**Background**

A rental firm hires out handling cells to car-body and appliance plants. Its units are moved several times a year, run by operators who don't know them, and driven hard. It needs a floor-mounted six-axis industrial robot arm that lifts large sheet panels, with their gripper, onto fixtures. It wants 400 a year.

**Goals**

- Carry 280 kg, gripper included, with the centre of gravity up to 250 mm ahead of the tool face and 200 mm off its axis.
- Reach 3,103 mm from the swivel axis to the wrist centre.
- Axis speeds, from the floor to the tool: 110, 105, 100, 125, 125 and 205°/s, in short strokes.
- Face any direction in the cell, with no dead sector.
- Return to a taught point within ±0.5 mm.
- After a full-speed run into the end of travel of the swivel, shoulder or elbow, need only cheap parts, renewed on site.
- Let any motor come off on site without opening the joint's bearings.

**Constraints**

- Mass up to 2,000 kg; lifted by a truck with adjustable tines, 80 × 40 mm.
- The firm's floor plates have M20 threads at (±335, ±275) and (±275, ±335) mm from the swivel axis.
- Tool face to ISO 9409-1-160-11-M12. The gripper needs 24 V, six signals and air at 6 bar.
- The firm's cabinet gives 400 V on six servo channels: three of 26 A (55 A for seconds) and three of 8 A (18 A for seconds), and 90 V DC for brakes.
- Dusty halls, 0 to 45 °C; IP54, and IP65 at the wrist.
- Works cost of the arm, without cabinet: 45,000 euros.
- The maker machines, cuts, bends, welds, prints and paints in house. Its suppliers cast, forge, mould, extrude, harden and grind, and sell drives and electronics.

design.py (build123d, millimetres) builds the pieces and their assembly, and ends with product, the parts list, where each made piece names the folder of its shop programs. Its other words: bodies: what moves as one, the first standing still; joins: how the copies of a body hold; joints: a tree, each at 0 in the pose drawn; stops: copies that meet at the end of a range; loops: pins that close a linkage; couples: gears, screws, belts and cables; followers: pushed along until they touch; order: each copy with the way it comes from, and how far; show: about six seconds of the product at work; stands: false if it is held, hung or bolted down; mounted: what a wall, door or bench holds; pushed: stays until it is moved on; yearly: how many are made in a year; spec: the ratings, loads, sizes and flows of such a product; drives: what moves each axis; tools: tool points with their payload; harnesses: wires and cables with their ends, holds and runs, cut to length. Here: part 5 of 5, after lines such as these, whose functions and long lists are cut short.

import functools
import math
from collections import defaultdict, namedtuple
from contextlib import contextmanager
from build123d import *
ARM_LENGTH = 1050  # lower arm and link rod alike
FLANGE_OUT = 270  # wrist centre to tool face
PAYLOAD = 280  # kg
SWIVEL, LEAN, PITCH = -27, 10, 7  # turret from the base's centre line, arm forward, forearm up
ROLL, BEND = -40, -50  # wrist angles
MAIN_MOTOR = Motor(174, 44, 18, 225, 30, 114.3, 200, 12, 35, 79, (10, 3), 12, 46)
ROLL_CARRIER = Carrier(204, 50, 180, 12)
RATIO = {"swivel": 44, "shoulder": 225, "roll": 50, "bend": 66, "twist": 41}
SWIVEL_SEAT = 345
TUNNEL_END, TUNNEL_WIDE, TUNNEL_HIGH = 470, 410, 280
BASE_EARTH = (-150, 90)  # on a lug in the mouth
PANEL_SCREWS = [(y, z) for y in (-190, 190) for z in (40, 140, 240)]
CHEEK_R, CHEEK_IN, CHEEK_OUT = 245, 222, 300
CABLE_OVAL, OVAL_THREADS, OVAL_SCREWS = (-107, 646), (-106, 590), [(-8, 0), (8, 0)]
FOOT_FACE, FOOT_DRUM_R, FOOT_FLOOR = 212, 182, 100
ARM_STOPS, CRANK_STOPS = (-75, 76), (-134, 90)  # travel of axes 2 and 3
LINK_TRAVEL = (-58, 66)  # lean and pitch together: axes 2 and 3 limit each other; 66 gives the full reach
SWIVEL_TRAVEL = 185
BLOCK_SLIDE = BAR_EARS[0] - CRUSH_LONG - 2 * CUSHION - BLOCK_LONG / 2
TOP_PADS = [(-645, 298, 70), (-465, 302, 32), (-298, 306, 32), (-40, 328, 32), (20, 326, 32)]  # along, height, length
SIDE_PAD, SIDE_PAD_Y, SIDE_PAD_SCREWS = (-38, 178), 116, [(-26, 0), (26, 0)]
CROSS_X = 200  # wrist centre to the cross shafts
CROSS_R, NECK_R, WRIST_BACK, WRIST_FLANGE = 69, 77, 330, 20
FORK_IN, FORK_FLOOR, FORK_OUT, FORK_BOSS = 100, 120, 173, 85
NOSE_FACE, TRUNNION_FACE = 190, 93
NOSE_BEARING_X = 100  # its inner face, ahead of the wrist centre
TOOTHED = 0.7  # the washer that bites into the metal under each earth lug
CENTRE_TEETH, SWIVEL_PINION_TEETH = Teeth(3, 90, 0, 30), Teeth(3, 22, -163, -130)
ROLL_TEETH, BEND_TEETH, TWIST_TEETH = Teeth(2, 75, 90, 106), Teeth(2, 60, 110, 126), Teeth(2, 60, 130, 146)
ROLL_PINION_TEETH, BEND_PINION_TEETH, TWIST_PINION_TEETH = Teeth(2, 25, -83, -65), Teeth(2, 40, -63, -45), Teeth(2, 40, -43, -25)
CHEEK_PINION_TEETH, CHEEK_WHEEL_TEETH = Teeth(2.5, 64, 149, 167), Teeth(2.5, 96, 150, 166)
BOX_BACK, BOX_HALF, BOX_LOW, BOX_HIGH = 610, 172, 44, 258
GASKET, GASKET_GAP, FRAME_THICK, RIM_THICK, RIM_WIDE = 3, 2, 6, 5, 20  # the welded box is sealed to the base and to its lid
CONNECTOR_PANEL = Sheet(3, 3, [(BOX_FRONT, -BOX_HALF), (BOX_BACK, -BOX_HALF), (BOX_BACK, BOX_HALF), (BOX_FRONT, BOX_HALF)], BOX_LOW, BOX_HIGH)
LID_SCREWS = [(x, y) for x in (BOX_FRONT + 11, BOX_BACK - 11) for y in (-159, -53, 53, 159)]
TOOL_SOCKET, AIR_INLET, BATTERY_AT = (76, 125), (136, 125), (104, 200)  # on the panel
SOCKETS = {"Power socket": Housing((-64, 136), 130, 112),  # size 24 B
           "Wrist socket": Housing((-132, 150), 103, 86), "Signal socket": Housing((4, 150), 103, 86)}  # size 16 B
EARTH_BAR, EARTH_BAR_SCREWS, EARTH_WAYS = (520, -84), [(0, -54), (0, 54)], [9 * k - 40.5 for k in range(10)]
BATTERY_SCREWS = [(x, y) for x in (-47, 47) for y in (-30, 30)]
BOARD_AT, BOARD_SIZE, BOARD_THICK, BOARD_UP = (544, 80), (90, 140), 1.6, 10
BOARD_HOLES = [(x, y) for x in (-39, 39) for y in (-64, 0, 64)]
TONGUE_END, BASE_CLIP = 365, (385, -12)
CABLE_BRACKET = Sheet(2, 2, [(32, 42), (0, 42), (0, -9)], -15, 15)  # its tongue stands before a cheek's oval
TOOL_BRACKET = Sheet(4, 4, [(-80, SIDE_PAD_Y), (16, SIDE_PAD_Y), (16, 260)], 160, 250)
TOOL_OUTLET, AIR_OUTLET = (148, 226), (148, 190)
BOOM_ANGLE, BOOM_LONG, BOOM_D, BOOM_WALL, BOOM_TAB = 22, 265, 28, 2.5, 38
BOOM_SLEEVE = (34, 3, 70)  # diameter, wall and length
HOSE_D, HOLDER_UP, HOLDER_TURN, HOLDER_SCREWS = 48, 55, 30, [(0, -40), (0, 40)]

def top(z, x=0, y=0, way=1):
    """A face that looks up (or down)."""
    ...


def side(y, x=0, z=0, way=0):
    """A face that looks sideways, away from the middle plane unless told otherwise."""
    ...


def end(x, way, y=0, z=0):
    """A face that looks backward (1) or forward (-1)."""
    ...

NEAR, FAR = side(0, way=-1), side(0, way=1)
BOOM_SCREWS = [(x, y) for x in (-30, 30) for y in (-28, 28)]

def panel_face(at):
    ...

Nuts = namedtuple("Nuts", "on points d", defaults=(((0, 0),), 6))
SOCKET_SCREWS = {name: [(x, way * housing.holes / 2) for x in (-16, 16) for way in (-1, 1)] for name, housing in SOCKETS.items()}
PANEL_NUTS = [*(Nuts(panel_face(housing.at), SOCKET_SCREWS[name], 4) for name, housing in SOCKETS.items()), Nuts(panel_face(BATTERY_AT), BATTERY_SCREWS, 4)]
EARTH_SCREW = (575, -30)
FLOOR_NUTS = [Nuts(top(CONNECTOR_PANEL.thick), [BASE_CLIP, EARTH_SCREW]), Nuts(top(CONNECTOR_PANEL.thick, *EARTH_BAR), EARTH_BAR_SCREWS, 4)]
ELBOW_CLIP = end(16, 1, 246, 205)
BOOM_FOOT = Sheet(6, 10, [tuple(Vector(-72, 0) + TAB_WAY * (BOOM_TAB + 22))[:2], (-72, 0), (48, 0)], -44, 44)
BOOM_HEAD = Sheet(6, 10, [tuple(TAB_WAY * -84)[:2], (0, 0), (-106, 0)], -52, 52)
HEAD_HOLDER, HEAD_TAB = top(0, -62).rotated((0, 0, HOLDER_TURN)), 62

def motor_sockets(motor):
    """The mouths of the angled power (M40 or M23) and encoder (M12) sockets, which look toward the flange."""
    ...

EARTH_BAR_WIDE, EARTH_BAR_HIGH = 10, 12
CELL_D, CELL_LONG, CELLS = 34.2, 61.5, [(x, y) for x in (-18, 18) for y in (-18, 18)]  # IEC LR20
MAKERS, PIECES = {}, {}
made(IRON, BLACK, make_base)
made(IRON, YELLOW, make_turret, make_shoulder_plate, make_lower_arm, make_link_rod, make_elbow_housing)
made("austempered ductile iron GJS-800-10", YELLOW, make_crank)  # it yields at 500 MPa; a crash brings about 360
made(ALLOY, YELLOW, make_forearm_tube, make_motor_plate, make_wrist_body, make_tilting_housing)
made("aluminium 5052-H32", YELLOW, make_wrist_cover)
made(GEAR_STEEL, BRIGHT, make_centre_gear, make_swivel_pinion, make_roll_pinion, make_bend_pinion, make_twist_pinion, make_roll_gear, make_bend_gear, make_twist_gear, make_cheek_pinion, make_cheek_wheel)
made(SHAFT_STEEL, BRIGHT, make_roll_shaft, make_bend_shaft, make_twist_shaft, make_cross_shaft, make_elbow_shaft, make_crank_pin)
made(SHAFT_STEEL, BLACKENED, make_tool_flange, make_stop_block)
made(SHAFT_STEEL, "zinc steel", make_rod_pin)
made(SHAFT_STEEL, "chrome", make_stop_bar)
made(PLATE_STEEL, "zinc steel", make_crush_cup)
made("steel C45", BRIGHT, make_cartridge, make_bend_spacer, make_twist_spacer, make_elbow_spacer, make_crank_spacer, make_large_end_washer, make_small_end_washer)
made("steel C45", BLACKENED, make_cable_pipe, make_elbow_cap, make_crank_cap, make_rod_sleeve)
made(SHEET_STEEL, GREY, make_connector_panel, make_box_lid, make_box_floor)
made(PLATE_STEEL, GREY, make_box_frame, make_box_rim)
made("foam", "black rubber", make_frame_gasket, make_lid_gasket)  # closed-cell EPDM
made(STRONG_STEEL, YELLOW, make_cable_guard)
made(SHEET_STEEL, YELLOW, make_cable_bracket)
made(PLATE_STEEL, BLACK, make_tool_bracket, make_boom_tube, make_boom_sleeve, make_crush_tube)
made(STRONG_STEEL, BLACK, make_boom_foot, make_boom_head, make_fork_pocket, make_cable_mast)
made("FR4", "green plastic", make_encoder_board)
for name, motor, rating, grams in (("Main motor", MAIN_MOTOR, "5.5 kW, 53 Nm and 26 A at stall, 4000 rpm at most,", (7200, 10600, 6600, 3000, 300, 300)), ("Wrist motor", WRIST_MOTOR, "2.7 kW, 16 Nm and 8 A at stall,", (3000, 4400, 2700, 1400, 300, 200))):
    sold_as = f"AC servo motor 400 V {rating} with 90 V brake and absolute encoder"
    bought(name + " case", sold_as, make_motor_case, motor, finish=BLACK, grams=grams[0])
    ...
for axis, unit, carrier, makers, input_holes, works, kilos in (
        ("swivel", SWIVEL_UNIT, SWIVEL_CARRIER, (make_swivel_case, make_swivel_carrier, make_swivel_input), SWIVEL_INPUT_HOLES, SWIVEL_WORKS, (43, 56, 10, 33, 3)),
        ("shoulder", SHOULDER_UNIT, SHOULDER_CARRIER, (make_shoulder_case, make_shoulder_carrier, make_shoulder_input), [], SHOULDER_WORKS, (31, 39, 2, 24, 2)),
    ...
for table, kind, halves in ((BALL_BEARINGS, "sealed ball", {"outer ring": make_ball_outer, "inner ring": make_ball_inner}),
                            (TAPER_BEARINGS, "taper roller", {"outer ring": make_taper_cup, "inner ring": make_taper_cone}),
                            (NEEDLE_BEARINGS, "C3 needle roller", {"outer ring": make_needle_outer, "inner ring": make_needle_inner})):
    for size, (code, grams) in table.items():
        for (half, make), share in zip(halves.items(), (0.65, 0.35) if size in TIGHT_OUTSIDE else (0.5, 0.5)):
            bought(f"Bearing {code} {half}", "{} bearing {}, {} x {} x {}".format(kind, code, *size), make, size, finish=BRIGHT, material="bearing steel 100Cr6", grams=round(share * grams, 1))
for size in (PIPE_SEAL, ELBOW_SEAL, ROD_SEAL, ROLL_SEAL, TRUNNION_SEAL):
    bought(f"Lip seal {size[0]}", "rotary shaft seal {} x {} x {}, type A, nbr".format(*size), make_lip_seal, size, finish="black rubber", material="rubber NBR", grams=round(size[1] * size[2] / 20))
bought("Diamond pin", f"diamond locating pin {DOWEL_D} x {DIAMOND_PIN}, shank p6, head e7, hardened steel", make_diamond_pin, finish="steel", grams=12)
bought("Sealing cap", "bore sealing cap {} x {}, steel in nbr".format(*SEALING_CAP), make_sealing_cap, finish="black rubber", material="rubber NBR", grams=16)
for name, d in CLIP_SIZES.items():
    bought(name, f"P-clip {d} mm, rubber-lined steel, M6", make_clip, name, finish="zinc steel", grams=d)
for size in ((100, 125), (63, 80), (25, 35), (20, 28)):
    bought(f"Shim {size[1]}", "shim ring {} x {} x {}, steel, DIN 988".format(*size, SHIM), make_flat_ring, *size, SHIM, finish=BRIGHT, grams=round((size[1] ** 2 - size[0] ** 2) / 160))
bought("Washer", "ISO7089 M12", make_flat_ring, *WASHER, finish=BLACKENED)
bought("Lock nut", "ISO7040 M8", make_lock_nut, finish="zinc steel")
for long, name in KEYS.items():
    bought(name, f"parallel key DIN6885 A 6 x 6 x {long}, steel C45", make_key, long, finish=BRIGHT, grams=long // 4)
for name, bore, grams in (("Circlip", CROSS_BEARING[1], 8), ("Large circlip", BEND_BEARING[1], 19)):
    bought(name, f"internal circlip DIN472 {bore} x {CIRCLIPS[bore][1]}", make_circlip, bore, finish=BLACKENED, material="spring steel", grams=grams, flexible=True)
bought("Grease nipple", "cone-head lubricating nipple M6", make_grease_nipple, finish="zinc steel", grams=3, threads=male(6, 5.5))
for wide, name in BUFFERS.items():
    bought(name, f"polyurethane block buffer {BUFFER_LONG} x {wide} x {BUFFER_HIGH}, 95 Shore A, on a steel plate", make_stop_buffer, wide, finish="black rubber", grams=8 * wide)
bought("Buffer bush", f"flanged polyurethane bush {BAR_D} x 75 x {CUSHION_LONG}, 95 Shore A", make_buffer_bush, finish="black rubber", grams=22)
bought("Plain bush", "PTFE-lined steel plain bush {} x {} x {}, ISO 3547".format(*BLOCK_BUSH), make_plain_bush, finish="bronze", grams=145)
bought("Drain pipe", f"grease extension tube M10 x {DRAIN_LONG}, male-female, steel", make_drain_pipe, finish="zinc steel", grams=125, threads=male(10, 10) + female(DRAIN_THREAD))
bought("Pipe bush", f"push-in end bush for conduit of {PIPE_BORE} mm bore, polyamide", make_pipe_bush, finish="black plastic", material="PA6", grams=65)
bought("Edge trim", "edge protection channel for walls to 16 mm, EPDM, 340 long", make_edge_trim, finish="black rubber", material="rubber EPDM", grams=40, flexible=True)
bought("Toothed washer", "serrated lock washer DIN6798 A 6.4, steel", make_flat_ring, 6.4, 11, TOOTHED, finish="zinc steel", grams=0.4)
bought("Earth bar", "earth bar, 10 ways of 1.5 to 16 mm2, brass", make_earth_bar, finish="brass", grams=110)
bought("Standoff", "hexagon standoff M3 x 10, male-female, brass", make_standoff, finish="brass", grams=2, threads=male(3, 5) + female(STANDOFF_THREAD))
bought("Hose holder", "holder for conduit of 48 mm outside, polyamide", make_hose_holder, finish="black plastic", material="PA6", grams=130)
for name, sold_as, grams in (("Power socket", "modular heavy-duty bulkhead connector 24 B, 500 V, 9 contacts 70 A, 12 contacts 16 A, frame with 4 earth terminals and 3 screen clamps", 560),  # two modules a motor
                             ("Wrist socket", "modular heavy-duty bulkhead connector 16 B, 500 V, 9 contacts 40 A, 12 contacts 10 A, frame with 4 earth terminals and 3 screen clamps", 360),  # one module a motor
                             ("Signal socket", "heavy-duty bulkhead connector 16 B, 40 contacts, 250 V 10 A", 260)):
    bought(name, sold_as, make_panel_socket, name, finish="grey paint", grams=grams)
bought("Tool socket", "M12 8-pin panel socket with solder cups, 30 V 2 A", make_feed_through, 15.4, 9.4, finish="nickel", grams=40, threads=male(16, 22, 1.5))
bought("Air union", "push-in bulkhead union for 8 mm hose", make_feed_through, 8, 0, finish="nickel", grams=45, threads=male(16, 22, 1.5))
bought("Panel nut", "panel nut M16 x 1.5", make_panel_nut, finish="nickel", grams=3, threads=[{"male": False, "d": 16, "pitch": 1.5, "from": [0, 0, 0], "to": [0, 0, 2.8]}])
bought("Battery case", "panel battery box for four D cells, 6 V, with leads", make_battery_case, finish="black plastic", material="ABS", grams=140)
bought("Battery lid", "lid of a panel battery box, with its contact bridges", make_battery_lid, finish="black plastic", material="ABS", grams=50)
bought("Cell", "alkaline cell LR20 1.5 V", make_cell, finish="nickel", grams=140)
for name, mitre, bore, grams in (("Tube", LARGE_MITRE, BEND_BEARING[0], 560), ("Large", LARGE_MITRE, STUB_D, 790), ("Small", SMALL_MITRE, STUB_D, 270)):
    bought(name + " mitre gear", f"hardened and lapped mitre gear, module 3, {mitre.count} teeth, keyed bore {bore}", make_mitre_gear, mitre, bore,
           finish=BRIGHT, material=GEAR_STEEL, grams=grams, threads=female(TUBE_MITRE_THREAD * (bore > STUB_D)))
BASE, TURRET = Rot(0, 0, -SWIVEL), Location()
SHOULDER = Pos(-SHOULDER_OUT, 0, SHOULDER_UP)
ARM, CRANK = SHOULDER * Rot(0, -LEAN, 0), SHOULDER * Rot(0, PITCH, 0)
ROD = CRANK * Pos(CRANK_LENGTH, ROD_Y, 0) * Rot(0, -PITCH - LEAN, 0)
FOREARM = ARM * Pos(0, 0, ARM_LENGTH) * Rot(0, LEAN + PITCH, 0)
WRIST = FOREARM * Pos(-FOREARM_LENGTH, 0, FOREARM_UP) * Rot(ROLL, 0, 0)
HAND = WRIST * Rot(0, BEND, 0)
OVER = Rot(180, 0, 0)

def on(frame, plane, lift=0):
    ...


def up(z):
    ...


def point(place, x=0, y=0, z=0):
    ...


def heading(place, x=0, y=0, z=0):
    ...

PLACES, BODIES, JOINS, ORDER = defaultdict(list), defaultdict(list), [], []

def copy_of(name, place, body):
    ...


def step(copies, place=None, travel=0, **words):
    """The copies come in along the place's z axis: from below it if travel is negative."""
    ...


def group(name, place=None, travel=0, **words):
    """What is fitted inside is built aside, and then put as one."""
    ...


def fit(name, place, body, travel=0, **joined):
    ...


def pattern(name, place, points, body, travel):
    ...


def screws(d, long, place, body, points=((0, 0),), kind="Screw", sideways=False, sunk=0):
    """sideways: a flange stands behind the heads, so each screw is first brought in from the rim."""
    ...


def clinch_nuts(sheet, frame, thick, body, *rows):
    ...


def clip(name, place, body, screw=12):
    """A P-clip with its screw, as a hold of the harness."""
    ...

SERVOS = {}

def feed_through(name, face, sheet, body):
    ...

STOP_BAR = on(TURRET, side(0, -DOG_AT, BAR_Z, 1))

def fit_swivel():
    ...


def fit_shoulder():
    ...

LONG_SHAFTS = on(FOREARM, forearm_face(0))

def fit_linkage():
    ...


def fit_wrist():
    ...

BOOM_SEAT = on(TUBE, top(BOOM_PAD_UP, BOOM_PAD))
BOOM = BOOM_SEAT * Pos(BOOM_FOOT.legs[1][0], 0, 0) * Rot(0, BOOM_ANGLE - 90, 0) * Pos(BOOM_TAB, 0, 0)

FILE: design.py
BOOM_END = BOOM * Pos(HEAD_TAB, 0, BOOM_LONG) * Rot(0, 90 - BOOM_ANGLE, 0)
BOX_FLOOR = BASE * up(BOX_LOW)
EARTH_STUDS = {"base earth": on(BASE, end(TUNNEL_END, 1, *BASE_EARTH)), "box earth": BOX_FLOOR * Pos(*EARTH_SCREW)}


def fit_tool_lines():
    pad = on(FOREARM, side(SIDE_PAD_Y, *SIDE_PAD))
    with group("tool bracket", pad, 200):
        clinch_nuts(fit("Tool bracket", FOREARM, "forearm"), FOREARM, TOOL_BRACKET.thick, "forearm", Nuts(ELBOW_CLIP))
    screws(8, 16, pad * up(TOOL_BRACKET.thick), "forearm", SIDE_PAD_SCREWS)
    for name, at in (("Tool socket", TOOL_OUTLET), ("Air union", AIR_OUTLET)):
        feed_through(name, on(FOREARM, end(12, -1, *at)), TOOL_BRACKET, "forearm")
    HOLDS["elbow"] = clip("Middle clip", on(FOREARM, ELBOW_CLIP), "forearm", 10)
    with group("boom", BOOM_SEAT, 100):
        tube = fit("Boom tube", BOOM, "forearm", 30, weld=fit("Boom foot", BOOM_SEAT, "forearm"))
        fit("Boom sleeve", BOOM * up(BOOM_LONG - BOOM_SLEEVE[2] - 6), "forearm", 90, weld=tube)
        JOINS.append([*step([copy_of("Boom head", BOOM_END, "forearm")], BOOM, 30), tube, "weld"])
    screws(8, 20, BOOM_SEAT * up(BOOM_FOOT.thick), "forearm", BOOM_SCREWS)
    for name, seat, long in (("forearm holder", on(FOREARM, top(TOP_PADS[0][1], TOP_PADS[0][0])), 20), ("boom holder", on(BOOM_END, HEAD_HOLDER), 25)):
        HOSE_HOLDS[name] = {"by": fit("Hose holder", seat, "forearm", 30), "at": point(seat, z=HOLDER_UP), "along": heading(seat, x=-1)}
        screws(8, long, seat * up(8), "forearm", HOLDER_SCREWS)
    pattern("Lock nut", on(BOOM_END, HEAD_HOLDER, -BOOM_HEAD.thick) * OVER, HOLDER_SCREWS, "forearm", 12)


def earth_stud(name, long):
    fit("Toothed washer", EARTH_STUDS[name], "base", 10)
    return screws(6, long, EARTH_STUDS[name] * up(TOOTHED + 1), "base")[0]


def fit_connector_box():
    mouth, board, battery = on(BASE, end(TUNNEL_END, 1)), BOX_FLOOR * Pos(*BOARD_AT), on(BASE, panel_face(BATTERY_AT))
    floor, bar, thick = BOX_FLOOR * up(-CONNECTOR_PANEL.thick), BOX_FLOOR * Pos(*EARTH_BAR), CONNECTOR_PANEL.thick
    studs = {"base earth": earth_stud("base earth", 12)}
    fit("Frame gasket", mouth, "base", 30)  # both gaskets are drawn at their free thickness
    with group("connector box", mouth, 250):
        sheet = fit("Box floor", floor, "base")
        clinch_nuts(sheet, floor, thick, "base", *FLOOR_NUTS)
        with group("connector panel", BASE, 100):
            panel = fit("Connector panel", BASE, "base", weld=sheet)
            clinch_nuts(panel, BASE, thick, "base", *PANEL_NUTS)
        rim_plate = fit("Box rim", BASE * up(BOX_HIGH), "base", 30, weld=panel)
        frame, = step([copy_of("Box frame", mouth * up(GASKET_GAP), "base")], path=[[0, 0, -8], heading(mouth, z=-150)])
        JOINS.extend([frame, other, "weld"] for other in (sheet, panel, rim_plate))
        pattern("Standoff", board, BOARD_HOLES, "base", 230)
        fit("Encoder board", board * up(BOARD_UP), "base", 230)
        screws(3, 6, board * up(BOARD_UP + BOARD_THICK), "base", BOARD_HOLES)
        HOLDS["base"] = clip("Large clip", BOX_FLOOR * Pos(*BASE_CLIP) * Rot(0, 0, 90), "base", 10)
        fit("Earth bar", bar, "base", 230)
        screws(4, 20, bar * up(EARTH_BAR_HIGH), "base", EARTH_BAR_SCREWS)
        studs["box earth"] = earth_stud("box earth", 10)
        for name, housing in SOCKETS.items():
            fit(name, on(BASE, panel_face(housing.at)), "base", 40)
            screws(4, 10, on(BASE, panel_face(housing.at), 4), "base", SOCKET_SCREWS[name])
        for name, at in (("Tool socket", TOOL_SOCKET), ("Air union", AIR_INLET)):
            feed_through(name, on(BASE, panel_face(at)), CONNECTOR_PANEL, "base")
        fit("Battery case", battery, "base", 80)
    screws(6, 20, mouth * up(GASKET_GAP + FRAME_THICK), "base", PANEL_SCREWS)
    pattern("Cell", battery * up(3 - CELL_LONG), CELLS, "base", 80)
    fit("Battery lid", battery * up(3), "base", 20)
    screws(4, 12, battery * up(6), "base", BATTERY_SCREWS)
    opening = BASE * up(BOX_HIGH + RIM_THICK)
    fit("Lid gasket", opening, "base", 30)
    fit("Box lid", opening * up(GASKET_GAP), "base", 60)
    screws(6, 12, opening * up(GASKET_GAP + thick), "base", LID_SCREWS, "Button screw")
    return studs


def fit_cable_brackets():
    """They go on once the motors' plugs are through the ovals."""
    for way, axis in ((-1, "shoulder"), (1, "crank")):
        face = on(TURRET, side(way * CHEEK_OUT, *OVAL_THREADS))
        place = Pos(face.position) * Rot(0, 0, 90 - 90 * way)
        bracket, = step([copy_of("Cable bracket", place, "turret")], face, 40)
        screws(6, 10, face * up(CABLE_BRACKET.thick), "turret", OVAL_SCREWS)
        HOLDS[axis + " cheek"] = {"tie": bracket, "after": bracket, "at": point(place, 0, 22, CABLE_BRACKET.legs[0][1] + 12), "along": [0.35 * (way > 0), 1, 0]}


HOLDS, HOSE_HOLDS, MITRE_OF = {}, {}, {}
fit_swivel()
fit_shoulder()
fit_linkage()
fit_wrist()
fit_tool_lines()
STUD_OF = fit_connector_box()
fit_cable_brackets()


AXES = ("swivel", "shoulder", "crank", "roll", "bend", "twist")
# After the screen come three twisted pairs. Every screen ends on the board's earthed standoffs, and on its plug's shell at the other end.
ENCODER_NETS = [("SCREEN", "+5V", "GND", "VBAT", "GND", f"DATA{n}N", f"DATA{n}P") for n in range(1, 7)]
SIGNAL_NETS = [net for k in (-1, -2) for net in ("+5VIN", *(nets[k] for nets in ENCODER_NETS), "GND", "SCREEN")]
TOOL_NETS = ("+24V", "0V", "IN1", "IN2", "IN3", "OUT1", "OUT2", "OUT3")
CORE_COLOURS = ("white", "brown", "green", "yellow", "grey", "pink", "blue", "red")  # DIN 47100
AIR_HOSE = {"kind": "PU hose 8x6 black", "d": 8}


def plug(copy, kind, mouth, **words):
    return {"on": copy, "by": kind, "at": point(mouth), "out": heading(mouth, z=1), "row": heading(mouth, x=1), **words}


def contacts(name, high, count, abreast, pitch, **rating):
    back = on(BASE, panel_face(SOCKETS[name].at), -20) * Pos(0, high) * OVER
    places = [(pitch * (k % abreast - (abreast - 1) / 2), pitch * (k // abreast - (count - 1) // abreast / 2)) for k in range(count)]
    return plug(name + "-1", "ferrule", back, **rating, pins={str(k): point(back, *at) for k, at in enumerate(places, 1)})


def earth_ways(ways, way):
    """Ways of the earth bar, one wire in each, entered from the base's side (-1) or the panel's (1)."""
    flank = on(BOX_FLOOR * Pos(*EARTH_BAR), end(way * EARTH_BAR_WIDE / 2, way, 0, EARTH_BAR_HIGH / 2))
    return plug("Earth bar-1", "ferrule", flank * Pos(way * sum(ways) / len(ways), 0), amps=76, mm2=16, pins={str(k): point(flank, way * y) for k, y in enumerate(ways, 1)})


def tool_cable(start, stop):
    return {"kind": "8x0.25 screened torsion robot cable", "d": 6.8, "from": start, "to": stop,
            "cores": [[net, str(k), str(k), colour, 1 if k < 3 else 0.2] for k, (net, colour) in enumerate(zip(TOOL_NETS, CORE_COLOURS), 1)]}


def led(frame, *points):
    return [point(frame, *at) for at in points]

def arm_harness():
    ends = {"tool in": plug("Tool socket-2", "solder", on(BASE, panel_face(TOOL_SOCKET), -22) * OVER, pitch=1.5),
            "air in": plug("Air union-2", "fitting", on(BASE, panel_face(AIR_INLET), -22) * OVER),
            "tool out": plug("Tool socket-1", "solder", on(FOREARM, end(12, -1, *TOOL_OUTLET), -22) * OVER, pitch=1.5),
            "air out": plug("Air union-1", "fitting", on(FOREARM, end(12, -1, *AIR_OUTLET), -22) * OVER)}
    cables = [tool_cable("tool in", "tool out"), {**AIR_HOSE, "from": "air in", "to": "air out"}]
    for n, axis in enumerate(AXES):
        unit, large = SERVOS[axis], SERVOS[axis].size is MAIN_MOTOR
        power, encoder = (unit.place * Pos(*mouth) * OVER for mouth in motor_sockets(unit.size))
        words = {"keyed": "tagged with its axis"}
        if axis != "swivel":  # angled plugs
            way, row = ((0, -1), (1, 0)) if axis == "roll" else ((-1 if axis == "crank" else 1, 0), (0, 1))
            words |= {"exit": heading(unit.place, *way), "row": heading(unit.place, *row)}
        ends[axis + " motor"] = plug(unit.case, "M40 8" if large else "M23 8", power, **words)
        ends[axis + " encoder"] = plug(unit.cap, "M12 8", encoder, **words | ({"exit": heading(unit.place, y=-1), "row": heading(unit.place, x=1)} if axis == "crank" else {}))
        ends[axis + " board"] = {"board": "Encoder board-1", "ref": f"J{n + 1}", "keyed": "tagged with its axis"}
        # Each motor has one sheathed cable. Its earth and its screen end on the frame of the base's socket, and on the shell of the motor's plug.
        mm2, d, amps = (10, 17.1, 26) if large else (1.5, 9, 8)
        ends[axis + " supply"] = contacts("Power socket", 24 * (n - 1) - 8, 7, 3, 10, amps=70, mm2=16) if large else contacts("Wrist socket", 22 * (n - 4) + 6, 7, 3, 7, amps=40, mm2=10)
        cores = [*((f"{phase}{n + 1}", colour, amps) for phase, colour in zip("UVW", ("brown", "black", "grey"))), ("PE", "green-yellow", 0),
                 (f"BRAKE{n + 1}+", "red 0.5 mm2", 0.5), (f"BRAKE{n + 1}-", "blue 0.5 mm2", 0.5), ("SCREEN", "bare", 0)]
        cables += [{"kind": f"4x{mm2}+2x0.5 screened torsion robot cable, PUR, 600 V", "d": d, "from": axis + " supply", "to": axis + " motor",
                    "cores": [[net, str(k), str(k), colour, load] for k, (net, colour, load) in enumerate(cores, 1)]}]
        cables += [{"kind": "3x2x0.25 screened twisted-pair torsion robot cable", "d": 6.1, "from": axis + " board", "to": axis + " encoder",
                    "cores": [["SCREEN", "1", "8", "bare", 0], *([net, str(k + 1), str(k), colour, 0.1] for k, (net, colour) in enumerate(zip(ENCODER_NETS[n][1:], CORE_COLOURS), 1))]}]
    sleeved = lambda *via: {"via": list(via), "cover": "black braid"}
    runs = [*([axis + " supply", long, "base"] for axis, long in zip(AXES, (210, 215, 228, 245, 250, 265))),
            ["tool in", 255, "base"], ["air in", 300, "base"],
            *([axis + " board", 215 + 15 * n, *led(BASE, (490, 10 + 18 * n, 120)), "base"] for n, axis in enumerate(AXES)),
            # This run is clamped with axis 1 at mid-travel, and twists 155 degrees a metre; its cables, rated for 180, lie loose in their sleeve.
            sleeved("base", 1195, *led(BASE, (150, -18, 60), (46, -5, 104)), [6, 2, 220], [6, 9, 480], [-4, 42, 596], [-27, 75, 653], [-46, 91, 692], [-81, 130, 724], [-113, 181, 723], "mast"),
            sleeved("mast", 400, [-151, 259, 623], [-169, 232, 556], [-165, 166, 519], "tub"),
            ["tub", 500, [-40, -72, 506], [70, -76, 512], [165, 10, 560], "swivel motor"], ["tub", 575, [-40, -72, 506], [70, -76, 530], [200, 70, 660], "swivel encoder"],
            sleeved("tub", 390, [-92, -110, 514], [-106, -200, 585], "shoulder cheek"), sleeved("mast", 119, "crank cheek"),
            ["shoulder cheek", 410, "shoulder motor"], ["shoulder cheek", 395, "shoulder encoder"], ["crank cheek", 410, "crank motor"], ["crank cheek", 460, "crank encoder"],
            sleeved("tub", 370, [-50, -66, 512], [24, -120, 580], "guard"),
            sleeved("guard", 790, [-260, -156, 575], [-345, -156, 645], [-270, -154, 735], [-165, -154, 840], "foot"),
            sleeved("foot", 435, "back", 690, *led(ARM, (78, -104, 505), (-10, -10, 620), (-10, 168, 745)), "side"),
            sleeved("side", 445, *led(FOREARM, (0, 270, 0)), "elbow"),
            ["elbow", 410, *led(FOREARM, (130, 235, 315)), "roll motor"], ["elbow", 445, *led(FOREARM, (150, 235, 335)), "roll encoder"],
            ["elbow", 425, *led(FOREARM, (150, 205, 320)), "twist motor"], ["elbow", 465, *led(FOREARM, (170, 205, 340)), "twist encoder"],
            ["elbow", 950, *led(FOREARM, (42, 226, 268), (110, 240, 310), (180, 245, 200), (250, 130, 70), (265, -100, 60)), "bend motor"],
            ["elbow", 900, *led(FOREARM, (100, 245, 300), (185, 255, 200), (295, 130, 84), (310, -100, 84)), "bend encoder"],
            ["elbow", 335, *led(FOREARM, (40, 220, 270), (90, 200, 310), (130, 165, 265)), "tool out"], ["elbow", 265, *led(FOREARM, (75, 225, 265), (108, 190, 215)), "air out"]]
    return {"name": "Arm harness", "after": "@connector box", "ends": ends, "holds": HOLDS, "runs": runs, "cables": cables}


def earth_leads():
    """The sockets' frames, the base and the box are bonded to the earth bar with wire as thick as the largest phase."""
    lug = lambda name, *out: {"on": STUD_OF[name], "by": "ring M6", "at": point(EARTH_STUDS[name], z=TOOTHED), "out": heading(BASE, *out), "row": heading(EARTH_STUDS[name], z=1)}
    leads = {"Base": (lug("base earth", 0, 0.6, 0.8), 0, -1, 110), "Power socket": (contacts("Power socket", -51, 1, 1, 0, amps=70, mm2=10), 7, 1, 74),
             "Wrist socket": (contacts("Wrist socket", -36, 1, 1, 0, amps=70, mm2=10), 1, 1, 100), "Box": (lug("box earth", 0, -1, 0), 2, 1, 92)}
    return [{"name": name + " earth lead", "after": "@connector box", "ends": {"bar": earth_ways([EARTH_WAYS[k]], way), "frame": frame},
             "runs": [["bar", long, "frame"]], "wires": [["PE", "bar.1", "frame.1", "10 mm2 flex green-yellow"]]} for name, (frame, k, way, long) in leads.items()]


def box_harness():
    """Each data pair, and each 5 V core with its return, is one pair of the cable."""
    row = len(SIGNAL_NETS) // 2
    pairs = [(1, row - 1), (row + 1, 2 * row - 1), *((k, k + row) for k in range(2, row - 1))]
    cores = [[SIGNAL_NETS[k - 1], str(k), str(k), colour, 0.02 if n > 1 else 0.3] for n, pair in enumerate(pairs) for k, colour in zip(pair, (CORE_COLOURS[n], "black"))]
    return {"name": "Signal lead", "after": "@connector box", "ends": {"socket": contacts("Signal socket", 0, 2 * row - 1, 4, 7, amps=10, mm2=2.5), "board": {"board": "Encoder board-1", "ref": "J7"}},
            "runs": [["socket", 235, *led(BASE, (535, 8, 158), (520, 48, 168), (550, 78, 142)), "board"]],
            "cables": [{"kind": "8x2x0.25 screened twisted-pair cable", "d": 6.8, "from": "socket", "to": "board", "cores": [*cores, ["SCREEN", str(row), str(row), "bare", 0]]}]}


def battery_harness():
    ends = {"cells": plug("Battery case-1", "lead", on(BASE, panel_face(BATTERY_AT), -CELL_LONG) * OVER, pitch=4), "board": {"board": "Encoder board-1", "ref": "J8"}}
    return {"name": "Battery lead", "after": "@connector box", "ends": ends, "runs": [["cells", 170, *led(BASE, (528, 125, 150)), "board"]],
            "wires": [["BAT", "cells.1", "board.1", "AWG24 red", 0.01], ["GND", "cells.2", "board.2", "AWG24 black", 0.01]]}


def tool_hose():
    """It goes on to the user's gripper."""
    ends = {"signals": plug("Tool socket-1", "M12 8", on(FOREARM, end(12, -1, *TOOL_OUTLET), 16)), "air": plug("Air union-1", "fitting", on(FOREARM, end(12, -1, *AIR_OUTLET), 16)),
            "gripper": {"by": "open", "body": "forearm", "at": point(FOREARM, -1290, -195, 205), "out": heading(FOREARM, z=1)}}
    conduit = lambda *via: {"via": list(via), "cover": "conduit 36"}
    return {"name": "Tool hose", "ends": ends, "holds": {**HOSE_HOLDS, "mouth": {"at": point(FOREARM, -150, 145, 235), "along": heading(FOREARM, -1, -0.1, 0.3)}},
            "runs": [["signals", 110, "mouth"], ["air", 155, "mouth"],
                     conduit("mouth", 545, *led(FOREARM, (-300, 112, 290), (-470, 46, 335)), "forearm holder", 802, *led(FOREARM, (-850, 0, 378), (-1080, 40, 410), (-1290, 55, 520)), "boom holder"),
                     conduit("boom holder", 550, *led(FOREARM, (-1430, -95, 515), (-1395, -175, 440), (-1320, -198, 335)), "gripper")],
            "cables": [tool_cable("signals", "gripper"), {**AIR_HOSE, "from": "air", "to": "gripper"}]}


# ================================================================ axes, gear trains and drives
def hinge(name, parent, body, place, travel=None, pose=0):
    limits = {"range": [travel[0] - pose, travel[1] - pose]} if travel else {}
    return {"name": name, "type": "hinge", "on": parent, "moves": body, "at": point(place), "axis": heading(place, z=1), **limits}


def spindle(body, parent, place):
    return hinge(body, parent, body, place)


def gears(follows, drive, ratio, *between):
    return {"follows": follows, "drive": drive, "ratio": ratio, "between": list(between or (MITRE_OF[follows], MITRE_OF[drive]))}


def reduction(follows, drive, name, sign, output, copy=1):
    return {**gears(follows, drive, sign * RATIO[name.lower()], f"{name} reducer input-{copy}", f"{name} reducer {output}-{copy}"), "unit": True}


def drive(axis, rated, peak, speed, **words):
    return {"joint": axis, "by": [SERVOS[axis].case, SERVOS[axis].rotor], "rated": rated, "peak": peak, "speed": speed, "brake": True, **words}


CHEEK_RATIO = -CHEEK_WHEEL_TEETH.count / CHEEK_PINION_TEETH.count

if __name__ == "__main__":
    part = {name: MAKERS[name]() for name in PLACES}
    assembly = Compound(children=[
        *[place * part["Base"] for place in PLACES["Base"]],  # Base
        *[place * part["Swivel reducer case"] for place in PLACES["Swivel reducer case"]],  # Swivel reducer case
        *[place * part["Swivel reducer carrier"] for place in PLACES["Swivel reducer carrier"]],  # Swivel reducer carrier
        *[place * part["Swivel reducer input"] for place in PLACES["Swivel reducer input"]],  # Swivel reducer input
        *[place * part["Swivel reducer discs"] for place in PLACES["Swivel reducer discs"]],  # Swivel reducer discs
        *[place * part["Swivel reducer bearing"] for place in PLACES["Swivel reducer bearing"]],  # Swivel reducer bearing
        *[place * part["Lip seal 100"] for place in PLACES["Lip seal 100"]],  # Lip seal 100
        *[place * part["Screw M12x60"] for place in PLACES["Screw M12x60"]],  # Screw M12x60
        *[place * part["Drain pipe"] for place in PLACES["Drain pipe"]],  # Drain pipe
        *[place * part["Set screw M10x10"] for place in PLACES["Set screw M10x10"]],  # Set screw M10x10
        *[place * part["Centre gear"] for place in PLACES["Centre gear"]],  # Centre gear
        *[place * part["Screw M8x35"] for place in PLACES["Screw M8x35"]],  # Screw M8x35
        *[place * part["Dowel 10x24"] for place in PLACES["Dowel 10x24"]],  # Dowel 10x24
        *[place * part["O-ring 420x3"] for place in PLACES["O-ring 420x3"]],  # O-ring 420x3
        *[place * part["Turret"] for place in PLACES["Turret"]],  # Turret
        *[place * part["Screw M16x80"] for place in PLACES["Screw M16x80"]],  # Screw M16x80
        *[place * part["Grease nipple"] for place in PLACES["Grease nipple"]],  # Grease nipple
        *[place * part["Stop block"] for place in PLACES["Stop block"]],  # Stop block
        *[place * part["Plain bush"] for place in PLACES["Plain bush"]],  # Plain bush
        *[place * part["Crush tube"] for place in PLACES["Crush tube"]],  # Crush tube
        *[place * part["Buffer bush"] for place in PLACES["Buffer bush"]],  # Buffer bush
        *[place * part["Stop bar"] for place in PLACES["Stop bar"]],  # Stop bar
        *[place * part["Screw M10x35"] for place in PLACES["Screw M10x35"]],  # Screw M10x35
        *[place * part["Crush cup"] for place in PLACES["Crush cup"]],  # Crush cup
        *[place * part["Screw M8x20"] for place in PLACES["Screw M8x20"]],  # Screw M8x20
        *[place * part["O-ring 100x2"] for place in PLACES["O-ring 100x2"]],  # O-ring 100x2
        *[place * part["Cable pipe"] for place in PLACES["Cable pipe"]],  # Cable pipe
        *[place * part["Pipe bush"] for place in PLACES["Pipe bush"]],  # Pipe bush
        *[place * part["Screw M6x16"] for place in PLACES["Screw M6x16"]],  # Screw M6x16
        *[place * part["Cable mast"] for place in PLACES["Cable mast"]],  # Cable mast
        *[place * part["Guide clip"] for place in PLACES["Guide clip"]],  # Guide clip
        *[place * part["Screw M6x8"] for place in PLACES["Screw M6x8"]],  # Screw M6x8
        *[place * part["Large clip"] for place in PLACES["Large clip"]],  # Large clip
        *[place * part["Tub clip"] for place in PLACES["Tub clip"]],  # Tub clip
        *[place * part["Screw M6x12"] for place in PLACES["Screw M6x12"]],  # Screw M6x12
        *[place * part["Main motor case"] for place in PLACES["Main motor case"]],  # Main motor case
        *[place * part["Main motor cap"] for place in PLACES["Main motor cap"]],  # Main motor cap
        *[place * part["Main motor stator"] for place in PLACES["Main motor stator"]],  # Main motor stator
        *[place * part["Main motor brake"] for place in PLACES["Main motor brake"]],  # Main motor brake
        *[place * part["Main motor encoder"] for place in PLACES["Main motor encoder"]],  # Main motor encoder
        *[place * part["Main motor rotor"] for place in PLACES["Main motor rotor"]],  # Main motor rotor
        *[place * part["O-ring 120x3"] for place in PLACES["O-ring 120x3"]],  # O-ring 120x3
        *[place * part["Swivel pinion"] for place in PLACES["Swivel pinion"]],  # Swivel pinion
        *[place * part["Large end washer"] for place in PLACES["Large end washer"]],  # Large end washer
        *[place * part["Screw M12x30"] for place in PLACES["Screw M12x30"]],  # Screw M12x30
        *[place * part["Screw M12x35"] for place in PLACES["Screw M12x35"]],  # Screw M12x35
        *[place * part["Cable guard"] for place in PLACES["Cable guard"]],  # Cable guard
        *[place * part["Middle clip"] for place in PLACES["Middle clip"]],  # Middle clip
        *[place * part["Fork pocket"] for place in PLACES["Fork pocket"]],  # Fork pocket
        *[place * part["Screw M16x35"] for place in PLACES["Screw M16x35"]],  # Screw M16x35
        *[place * part["Lower arm"] for place in PLACES["Lower arm"]],  # Lower arm
        *[place * part["Stop buffer"] for place in PLACES["Stop buffer"]],  # Stop buffer
        *[place * part["Wide stop buffer"] for place in PLACES["Wide stop buffer"]],  # Wide stop buffer
        *[place * part["Bearing 61840 outer ring"] for place in PLACES["Bearing 61840 outer ring"]],  # Bearing 61840 outer ring
        *[place * part["Bearing 61840 inner ring"] for place in PLACES["Bearing 61840 inner ring"]],  # Bearing 61840 inner ring
        *[place * part["Crank"] for place in PLACES["Crank"]],  # Crank
        *[place * part["Edge trim"] for place in PLACES["Edge trim"]],  # Edge trim
        *[place * part["Shoulder reducer case"] for place in PLACES["Shoulder reducer case"]],  # Shoulder reducer case
        *[place * part["Shoulder reducer carrier"] for place in PLACES["Shoulder reducer carrier"]],  # Shoulder reducer carrier
        *[place * part["Shoulder reducer input"] for place in PLACES["Shoulder reducer input"]],  # Shoulder reducer input
        *[place * part["Shoulder reducer discs"] for place in PLACES["Shoulder reducer discs"]],  # Shoulder reducer discs
        *[place * part["Shoulder reducer bearing"] for place in PLACES["Shoulder reducer bearing"]],  # Shoulder reducer bearing
        *[place * part["O-ring 340x3"] for place in PLACES["O-ring 340x3"]],  # O-ring 340x3
        *[place * part["O-ring 145x3"] for place in PLACES["O-ring 145x3"]],  # O-ring 145x3
        *[place * part["O-ring 8x2"] for place in PLACES["O-ring 8x2"]],  # O-ring 8x2
        *[place * part["Screw M12x50"] for place in PLACES["Screw M12x50"]],  # Screw M12x50
        *[place * part["Shoulder plate"] for place in PLACES["Shoulder plate"]],  # Shoulder plate
        *[place * part["Dowel 10x36"] for place in PLACES["Dowel 10x36"]],  # Dowel 10x36
        *[place * part["Elbow housing"] for place in PLACES["Elbow housing"]],  # Elbow housing
        *[place * part["Forearm tube"] for place in PLACES["Forearm tube"]],  # Forearm tube
        *[place * part["Washer"] for place in PLACES["Washer"]],  # Washer
        *[place * part["Screw M12x45"] for place in PLACES["Screw M12x45"]],  # Screw M12x45
        *[place * part["Roll reducer case"] for place in PLACES["Roll reducer case"]],  # Roll reducer case
        *[place * part["Roll reducer carrier"] for place in PLACES["Roll reducer carrier"]],  # Roll reducer carrier
        *[place * part["Roll reducer input"] for place in PLACES["Roll reducer input"]],  # Roll reducer input
        *[place * part["O-ring 220x3"] for place in PLACES["O-ring 220x3"]],  # O-ring 220x3
        *[place * part["Roll shaft"] for place in PLACES["Roll shaft"]],  # Roll shaft
        *[place * part["Key"] for place in PLACES["Key"]],  # Key
        *[place * part["Set screw M6x12"] for place in PLACES["Set screw M6x12"]],  # Set screw M6x12
        *[place * part["Screw M10x45"] for place in PLACES["Screw M10x45"]],  # Screw M10x45
        *[place * part["Lip seal 60"] for place in PLACES["Lip seal 60"]],  # Lip seal 60
        *[place * part["Bearing 6012 outer ring"] for place in PLACES["Bearing 6012 outer ring"]],  # Bearing 6012 outer ring
        *[place * part["Bearing 6012 inner ring"] for place in PLACES["Bearing 6012 inner ring"]],  # Bearing 6012 inner ring
        *[place * part["Roll gear"] for place in PLACES["Roll gear"]],  # Roll gear
        *[place * part["Bend shaft"] for place in PLACES["Bend shaft"]],  # Bend shaft
        *[place * part["Bearing 6009 outer ring"] for place in PLACES["Bearing 6009 outer ring"]],  # Bearing 6009 outer ring
        *[place * part["Bearing 6009 inner ring"] for place in PLACES["Bearing 6009 inner ring"]],  # Bearing 6009 inner ring
        *[place * part["Bend gear"] for place in PLACES["Bend gear"]],  # Bend gear
        *[place * part["Large circlip"] for place in PLACES["Large circlip"]],  # Large circlip
        *[place * part["Bend spacer"] for place in PLACES["Bend spacer"]],  # Bend spacer
        *[place * part["Bearing 6309 outer ring"] for place in PLACES["Bearing 6309 outer ring"]],  # Bearing 6309 outer ring
        *[place * part["Bearing 6309 inner ring"] for place in PLACES["Bearing 6309 inner ring"]],  # Bearing 6309 inner ring
        *[place * part["Tube mitre gear"] for place in PLACES["Tube mitre gear"]],  # Tube mitre gear
        *[place * part["Twist shaft"] for place in PLACES["Twist shaft"]],  # Twist shaft
        *[place * part["Bearing 61705 outer ring"] for place in PLACES["Bearing 61705 outer ring"]],  # Bearing 61705 outer ring
        *[place * part["Bearing 61705 inner ring"] for place in PLACES["Bearing 61705 inner ring"]],  # Bearing 61705 inner ring
        *[place * part["Twist gear"] for place in PLACES["Twist gear"]],  # Twist gear
        *[place * part["Bearing 6004 outer ring"] for place in PLACES["Bearing 6004 outer ring"]],  # Bearing 6004 outer ring
        *[place * part["Bearing 6004 inner ring"] for place in PLACES["Bearing 6004 inner ring"]],  # Bearing 6004 inner ring
        *[place * part["Bearing 61804 outer ring"] for place in PLACES["Bearing 61804 outer ring"]],  # Bearing 61804 outer ring
        *[place * part["Bearing 61804 inner ring"] for place in PLACES["Bearing 61804 inner ring"]],  # Bearing 61804 inner ring
        *[place * part["Twist spacer"] for place in PLACES["Twist spacer"]],  # Twist spacer
        *[place * part["Bearing NKI2016 outer ring"] for place in PLACES["Bearing NKI2016 outer ring"]],  # Bearing NKI2016 outer ring
        *[place * part["Bearing NKI2016 inner ring"] for place in PLACES["Bearing NKI2016 inner ring"]],  # Bearing NKI2016 inner ring
        *[place * part["Shim 28"] for place in PLACES["Shim 28"]],  # Shim 28
        *[place * part["Long key"] for place in PLACES["Long key"]],  # Long key
        *[place * part["Small mitre gear"] for place in PLACES["Small mitre gear"]],  # Small mitre gear
        *[place * part["Small end washer"] for place in PLACES["Small end washer"]],  # Small end washer
        *[place * part["Motor plate"] for place in PLACES["Motor plate"]],  # Motor plate
        *[place * part["Screw M8x25"] for place in PLACES["Screw M8x25"]],  # Screw M8x25
        *[place * part["Wrist motor case"] for place in PLACES["Wrist motor case"]],  # Wrist motor case
        *[place * part["Wrist motor cap"] for place in PLACES["Wrist motor cap"]],  # Wrist motor cap
        *[place * part["Wrist motor stator"] for place in PLACES["Wrist motor stator"]],  # Wrist motor stator
        *[place * part["Wrist motor brake"] for place in PLACES["Wrist motor brake"]],  # Wrist motor brake
        *[place * part["Wrist motor encoder"] for place in PLACES["Wrist motor encoder"]],  # Wrist motor encoder
        *[place * part["Wrist motor rotor"] for place in PLACES["Wrist motor rotor"]],  # Wrist motor rotor
        *[place * part["O-ring 115x3"] for place in PLACES["O-ring 115x3"]],  # O-ring 115x3
        *[place * part["Bend pinion"] for place in PLACES["Bend pinion"]],  # Bend pinion
        *[place * part["Twist pinion"] for place in PLACES["Twist pinion"]],  # Twist pinion
        *[place * part["Roll pinion"] for place in PLACES["Roll pinion"]],  # Roll pinion
        *[place * part["Elbow shaft"] for place in PLACES["Elbow shaft"]],  # Elbow shaft
        *[place * part["Set screw M12x25"] for place in PLACES["Set screw M12x25"]],  # Set screw M12x25
        *[place * part["Elbow spacer"] for place in PLACES["Elbow spacer"]],  # Elbow spacer
        *[place * part["Lip seal 90"] for place in PLACES["Lip seal 90"]],  # Lip seal 90
        *[place * part["Bearing 30214 outer ring"] for place in PLACES["Bearing 30214 outer ring"]],  # Bearing 30214 outer ring
        *[place * part["Bearing 30214 inner ring"] for place in PLACES["Bearing 30214 inner ring"]],  # Bearing 30214 inner ring
        *[place * part["Shim 125"] for place in PLACES["Shim 125"]],  # Shim 125
        *[place * part["Elbow cap"] for place in PLACES["Elbow cap"]],  # Elbow cap
        *[place * part["Link rod"] for place in PLACES["Link rod"]],  # Link rod
        *[place * part["Bearing 33109 outer ring"] for place in PLACES["Bearing 33109 outer ring"]],  # Bearing 33109 outer ring
        *[place * part["Bearing 33109 inner ring"] for place in PLACES["Bearing 33109 inner ring"]],  # Bearing 33109 inner ring
        *[place * part["Lip seal 55"] for place in PLACES["Lip seal 55"]],  # Lip seal 55
        *[place * part["Crank pin"] for place in PLACES["Crank pin"]],  # Crank pin
        *[place * part["Crank spacer"] for place in PLACES["Crank spacer"]],  # Crank spacer
        *[place * part["Shim 80"] for place in PLACES["Shim 80"]],  # Shim 80
        *[place * part["Crank cap"] for place in PLACES["Crank cap"]],  # Crank cap
        *[place * part["Button screw M6x16"] for place in PLACES["Button screw M6x16"]],  # Button screw M6x16
        *[place * part["Rod pin"] for place in PLACES["Rod pin"]],  # Rod pin
        *[place * part["Shim 35"] for place in PLACES["Shim 35"]],  # Shim 35
        *[place * part["Rod sleeve"] for place in PLACES["Rod sleeve"]],  # Rod sleeve
        *[place * part["Screw M6x20"] for place in PLACES["Screw M6x20"]],  # Screw M6x20
        *[place * part["Wrist body"] for place in PLACES["Wrist body"]],  # Wrist body
        *[place * part["Diamond pin"] for place in PLACES["Diamond pin"]],  # Diamond pin
        *[place * part["Tilting housing"] for place in PLACES["Tilting housing"]],  # Tilting housing
        *[place * part["Twist reducer case"] for place in PLACES["Twist reducer case"]],  # Twist reducer case
        *[place * part["Twist reducer carrier"] for place in PLACES["Twist reducer carrier"]],  # Twist reducer carrier
        *[place * part["Twist reducer input"] for place in PLACES["Twist reducer input"]],  # Twist reducer input
        *[place * part["O-ring 157x2"] for place in PLACES["O-ring 157x2"]],  # O-ring 157x2
        *[place * part["Bearing 6207 outer ring"] for place in PLACES["Bearing 6207 outer ring"]],  # Bearing 6207 outer ring
        *[place * part["Bearing 6207 inner ring"] for place in PLACES["Bearing 6207 inner ring"]],  # Bearing 6207 inner ring
        *[place * part["Tool flange"] for place in PLACES["Tool flange"]],  # Tool flange
        *[place * part["Screw M10x30"] for place in PLACES["Screw M10x30"]],  # Screw M10x30
        *[place * part["Bearing 61819 outer ring"] for place in PLACES["Bearing 61819 outer ring"]],  # Bearing 61819 outer ring
        *[place * part["Bearing 61819 inner ring"] for place in PLACES["Bearing 61819 inner ring"]],  # Bearing 61819 inner ring
        *[place * part["Sealing cap"] for place in PLACES["Sealing cap"]],  # Sealing cap
        *[place * part["Lip seal 95"] for place in PLACES["Lip seal 95"]],  # Lip seal 95
        *[place * part["Bend reducer case"] for place in PLACES["Bend reducer case"]],  # Bend reducer case
        *[place * part["Bend reducer carrier"] for place in PLACES["Bend reducer carrier"]],  # Bend reducer carrier
        *[place * part["Bend reducer input"] for place in PLACES["Bend reducer input"]],  # Bend reducer input
        *[place * part["Middle key"] for place in PLACES["Middle key"]],  # Middle key
        *[place * part["O-ring 205x2"] for place in PLACES["O-ring 205x2"]],  # O-ring 205x2
        *[place * part["Screw M10x90"] for place in PLACES["Screw M10x90"]],  # Screw M10x90
        *[place * part["Cartridge"] for place in PLACES["Cartridge"]],  # Cartridge
        *[place * part["Cross shaft"] for place in PLACES["Cross shaft"]],  # Cross shaft
        *[place * part["Bearing 6205 outer ring"] for place in PLACES["Bearing 6205 outer ring"]],  # Bearing 6205 outer ring
        *[place * part["Bearing 6205 inner ring"] for place in PLACES["Bearing 6205 inner ring"]],  # Bearing 6205 inner ring
        *[place * part["Circlip"] for place in PLACES["Circlip"]],  # Circlip
        *[place * part["Screw M6x25"] for place in PLACES["Screw M6x25"]],  # Screw M6x25
        *[place * part["Large mitre gear"] for place in PLACES["Large mitre gear"]],  # Large mitre gear
        *[place * part["Cheek wheel"] for place in PLACES["Cheek wheel"]],  # Cheek wheel
        *[place * part["Cheek pinion"] for place in PLACES["Cheek pinion"]],  # Cheek pinion
        *[place * part["Wrist cover"] for place in PLACES["Wrist cover"]],  # Wrist cover
        *[place * part["Screw M12x40"] for place in PLACES["Screw M12x40"]],  # Screw M12x40
        *[place * part["Tool bracket"] for place in PLACES["Tool bracket"]],  # Tool bracket
        *[place * part["Clinch nut M6"] for place in PLACES["Clinch nut M6"]],  # Clinch nut M6
        *[place * part["Screw M8x16"] for place in PLACES["Screw M8x16"]],  # Screw M8x16
        *[place * part["Tool socket"] for place in PLACES["Tool socket"]],  # Tool socket
        *[place * part["Panel nut"] for place in PLACES["Panel nut"]],  # Panel nut
        *[place * part["Air union"] for place in PLACES["Air union"]],  # Air union
        *[place * part["Screw M6x10"] for place in PLACES["Screw M6x10"]],  # Screw M6x10
        *[place * part["Boom foot"] for place in PLACES["Boom foot"]],  # Boom foot
        *[place * part["Boom tube"] for place in PLACES["Boom tube"]],  # Boom tube
        *[place * part["Boom sleeve"] for place in PLACES["Boom sleeve"]],  # Boom sleeve
        *[place * part["Boom head"] for place in PLACES["Boom head"]],  # Boom head
        *[place * part["Hose holder"] for place in PLACES["Hose holder"]],  # Hose holder
        *[place * part["Lock nut"] for place in PLACES["Lock nut"]],  # Lock nut
        *[place * part["Toothed washer"] for place in PLACES["Toothed washer"]],  # Toothed washer
        *[place * part["Frame gasket"] for place in PLACES["Frame gasket"]],  # Frame gasket
        *[place * part["Box floor"] for place in PLACES["Box floor"]],  # Box floor
        *[place * part["Clinch nut M4"] for place in PLACES["Clinch nut M4"]],  # Clinch nut M4
        *[place * part["Connector panel"] for place in PLACES["Connector panel"]],  # Connector panel
        *[place * part["Box rim"] for place in PLACES["Box rim"]],  # Box rim
        *[place * part["Box frame"] for place in PLACES["Box frame"]],  # Box frame
        *[place * part["Standoff"] for place in PLACES["Standoff"]],  # Standoff
        *[place * part["Encoder board"] for place in PLACES["Encoder board"]],  # Encoder board
        *[place * part["Screw M3x6"] for place in PLACES["Screw M3x6"]],  # Screw M3x6
        *[place * part["Earth bar"] for place in PLACES["Earth bar"]],  # Earth bar
        *[place * part["Screw M4x20"] for place in PLACES["Screw M4x20"]],  # Screw M4x20
        *[place * part["Power socket"] for place in PLACES["Power socket"]],  # Power socket
        *[place * part["Screw M4x10"] for place in PLACES["Screw M4x10"]],  # Screw M4x10
        *[place * part["Wrist socket"] for place in PLACES["Wrist socket"]],  # Wrist socket
        *[place * part["Signal socket"] for place in PLACES["Signal socket"]],  # Signal socket
        *[place * part["Battery case"] for place in PLACES["Battery case"]],  # Battery case
        *[place * part["Cell"] for place in PLACES["Cell"]],  # Cell
        *[place * part["Battery lid"] for place in PLACES["Battery lid"]],  # Battery lid
        *[place * part["Screw M4x12"] for place in PLACES["Screw M4x12"]],  # Screw M4x12
        *[place * part["Lid gasket"] for place in PLACES["Lid gasket"]],  # Lid gasket
        *[place * part["Box lid"] for place in PLACES["Box lid"]],  # Box lid
        *[place * part["Button screw M6x12"] for place in PLACES["Button screw M6x12"]],  # Button screw M6x12
        *[place * part["Cable bracket"] for place in PLACES["Cable bracket"]],  # Cable bracket
    ])

product = {
    "name": "Six-axis industrial robot arm, 280 kg, 3103 mm reach",
    "yearly": 400,
    "pieces": PIECES,
    "bodies": dict(BODIES),
    "joins": JOINS,
    "joints": [
        hinge("swivel", "base", "turret", up(SWIVEL_SEAT), (-SWIVEL_TRAVEL, SWIVEL_TRAVEL), SWIVEL),
        {"name": "stop block", "type": "slide", "on": "turret", "moves": "stop block", "at": point(STOP_BAR), "axis": heading(STOP_BAR, z=1), "range": [-BLOCK_SLIDE, BLOCK_SLIDE]},
        hinge("shoulder", "turret", "lower arm", on(SHOULDER, NEAR, FOOT_FACE), ARM_STOPS, LEAN),
        hinge("crank", "turret", "crank", on(SHOULDER, FAR, FOOT_FACE), CRANK_STOPS, PITCH),
        hinge("elbow", "lower arm", "forearm", on(FOREARM, FAR), LINK_TRAVEL, LEAN + PITCH),  # the controller keeps axes 2 and 3 within this of each other
        hinge("rod foot", "crank", "link rod", on(ROD, FAR)),
        hinge("roll", "forearm", "wrist", on(WRIST, end(WRIST_BACK + ROLL_CARRIER.face, 1)), (-360, 360), ROLL),
        hinge("bend", "wrist", "hand", on(WRIST, FAR), (-125, 125), BEND),
        hinge("twist", "hand", "flange", on(HAND, end(-NOSE_FACE, -1)), (-360, 360)),
        spindle("centre gear", "turret", up(SWIVEL_SEAT)),
        *(spindle(axis + " rotor", "turret" if unit.size is MAIN_MOTOR else "forearm", unit.place) for axis, unit in SERVOS.items()),
        spindle("roll shaft", "forearm", LONG_SHAFTS),
        spindle("bend shaft", "forearm", LONG_SHAFTS),
        spindle("twist shaft", "forearm", LONG_SHAFTS),
        spindle("bend cross shaft", "wrist", on(WRIST, side(FORK_IN, CROSS_X))),
        spindle("twist cross shaft", "wrist", on(WRIST, side(-FORK_IN, CROSS_X))),
        spindle("bend input", "wrist", on(WRIST, side(FORK_IN))),
        spindle("relay shaft", "wrist", on(WRIST, side(-FORK_IN))),
        spindle("twist input", "hand", on(HAND, end(-NOSE_BEARING_X, -1)))],

    "stops": [{"joint": "stop block", "at": way * BLOCK_SLIDE, "between": ["Stop block-1", f"Buffer bush-{k}"]} for k, way in ((2, 1), (4, -1))],
    "followers": [{"joint": "stop block", "between": ["Stop block-1", "Base-1"], "pushed": True}],
    "loops": [{"between": ["link rod", "forearm"], "at": point(ROD, z=ARM_LENGTH), "axis": [0, 1, 0]}],
    # The wrist is a differential: the controller adds the roll to the bend and twist motors, and the bend to the twist motor.
    # Each mitre pair is listed with the ratio that it has while its carrier stands still
    "couples": [
        reduction("centre gear", "swivel", "Swivel", 1, "carrier"),
        gears("swivel rotor", "centre gear", -CENTRE_TEETH.count / SWIVEL_PINION_TEETH.count, "Swivel pinion-1", "Centre gear-1"),
        reduction("shoulder rotor", "shoulder", "Shoulder", -1, "case"),
        reduction("crank rotor", "crank", "Shoulder", -1, "case", 2),
        reduction("roll shaft", "roll", "Roll", 1, "carrier"),
        gears("roll rotor", "roll shaft", -ROLL_TEETH.count / ROLL_PINION_TEETH.count, "Roll pinion-1", "Roll gear-1"),
        reduction("bend input", "bend", "Bend", 1, "carrier"),
        gears("bend cross shaft", "bend input", CHEEK_RATIO, "Cheek pinion-1", "Cheek wheel-1"),
        gears("bend shaft", "bend cross shaft", -1),
        gears("bend rotor", "bend shaft", -BEND_TEETH.count / BEND_PINION_TEETH.count, "Bend pinion-1", "Bend gear-1"),
        reduction("twist input", "twist", "Twist", 1, "carrier"),
        gears("relay shaft", "twist input", -1),
        gears("twist cross shaft", "relay shaft", CHEEK_RATIO, "Cheek pinion-2", "Cheek wheel-2"),
        gears("twist shaft", "twist cross shaft", -1),
        gears("twist rotor", "twist shaft", -TWIST_TEETH.count / TWIST_PINION_TEETH.count, "Twist pinion-1", "Twist gear-1")],
    "drives": [drive("swivel", 4900, 12250, 110), drive("shoulder", 9000, 20000, 105), drive("crank", 9000, 20000, 100),
               drive("roll", 1700, 4200, 125), drive("bend", 1700, 4000, 125, **{"with": "roll"}),
               drive("twist", 950, 2400, 205, **{"with": "bend"})],  # the twist motor turns with the roll as well
    "tools": [{"on": "Tool flange-1", "at": point(HAND, -FLANGE_OUT), "payload_kg": PAYLOAD}],
    # The cabinet, with its amplifiers and its two-channel stop circuit, is not part of the arm. It feeds the three sockets on the base:
    #   400 V three-phase from one amplifier channel a motor: axes 1 to 3 take 26 A, and 55 A for seconds, on 10 mm2 and 70 A contacts;
    #   axes 4 to 6 take 8 A, and 18 A for seconds, on 1.5 mm2 and 40 A contacts; all earths and screens meet on the sockets' frames, which are bonded to the earth bar;
    #   90 V DC, 0.5 A a brake, from the brake relays, on a pair in the motor's cable; a stop opens these and the amplifiers' contactors;
    #   5 V, 0.1 A and a serial pair an encoder, through the encoder board, which adds 6 V from the four cells and fuses both;
    #   24 V, 1 A with six tool signals, and air at 6 bar, run through to the elbow and on in the tool hose.
    "harnesses": [arm_harness(), *earth_leads(), box_harness(), battery_harness(), tool_hose()],
    "order": ORDER,
    "show": [{"move": {"swivel": -45, "shoulder": 38, "crank": -22, "roll": 40, "bend": -25, "twist": 60}, "seconds": 1.5},
             {"move": {"swivel": 45, "shoulder": -15, "crank": 8, "roll": 40, "bend": -55, "twist": -30}, "seconds": 1.5},
             {"move": {"swivel": 145, "shoulder": 25, "crank": 0, "roll": -60, "bend": 75, "twist": -150}, "seconds": 1.5},
             {"move": {"swivel": 0, "shoulder": 0, "crank": 0, "roll": 0, "bend": 0, "twist": 0}, "seconds": 2}],
    "stands": False,
    "mounted": ["Base-1"],
    "spec": {"grams": 1600000, "volts": 400, "mates": [["Tool flange-1", "PCD 160"]],
             "loads": [{"on": "Tool flange-1", "newtons": round(9.81 * PAYLOAD), "way": [0, 0, -1], "at": point(HAND, -FLANGE_OUT)}]},
}
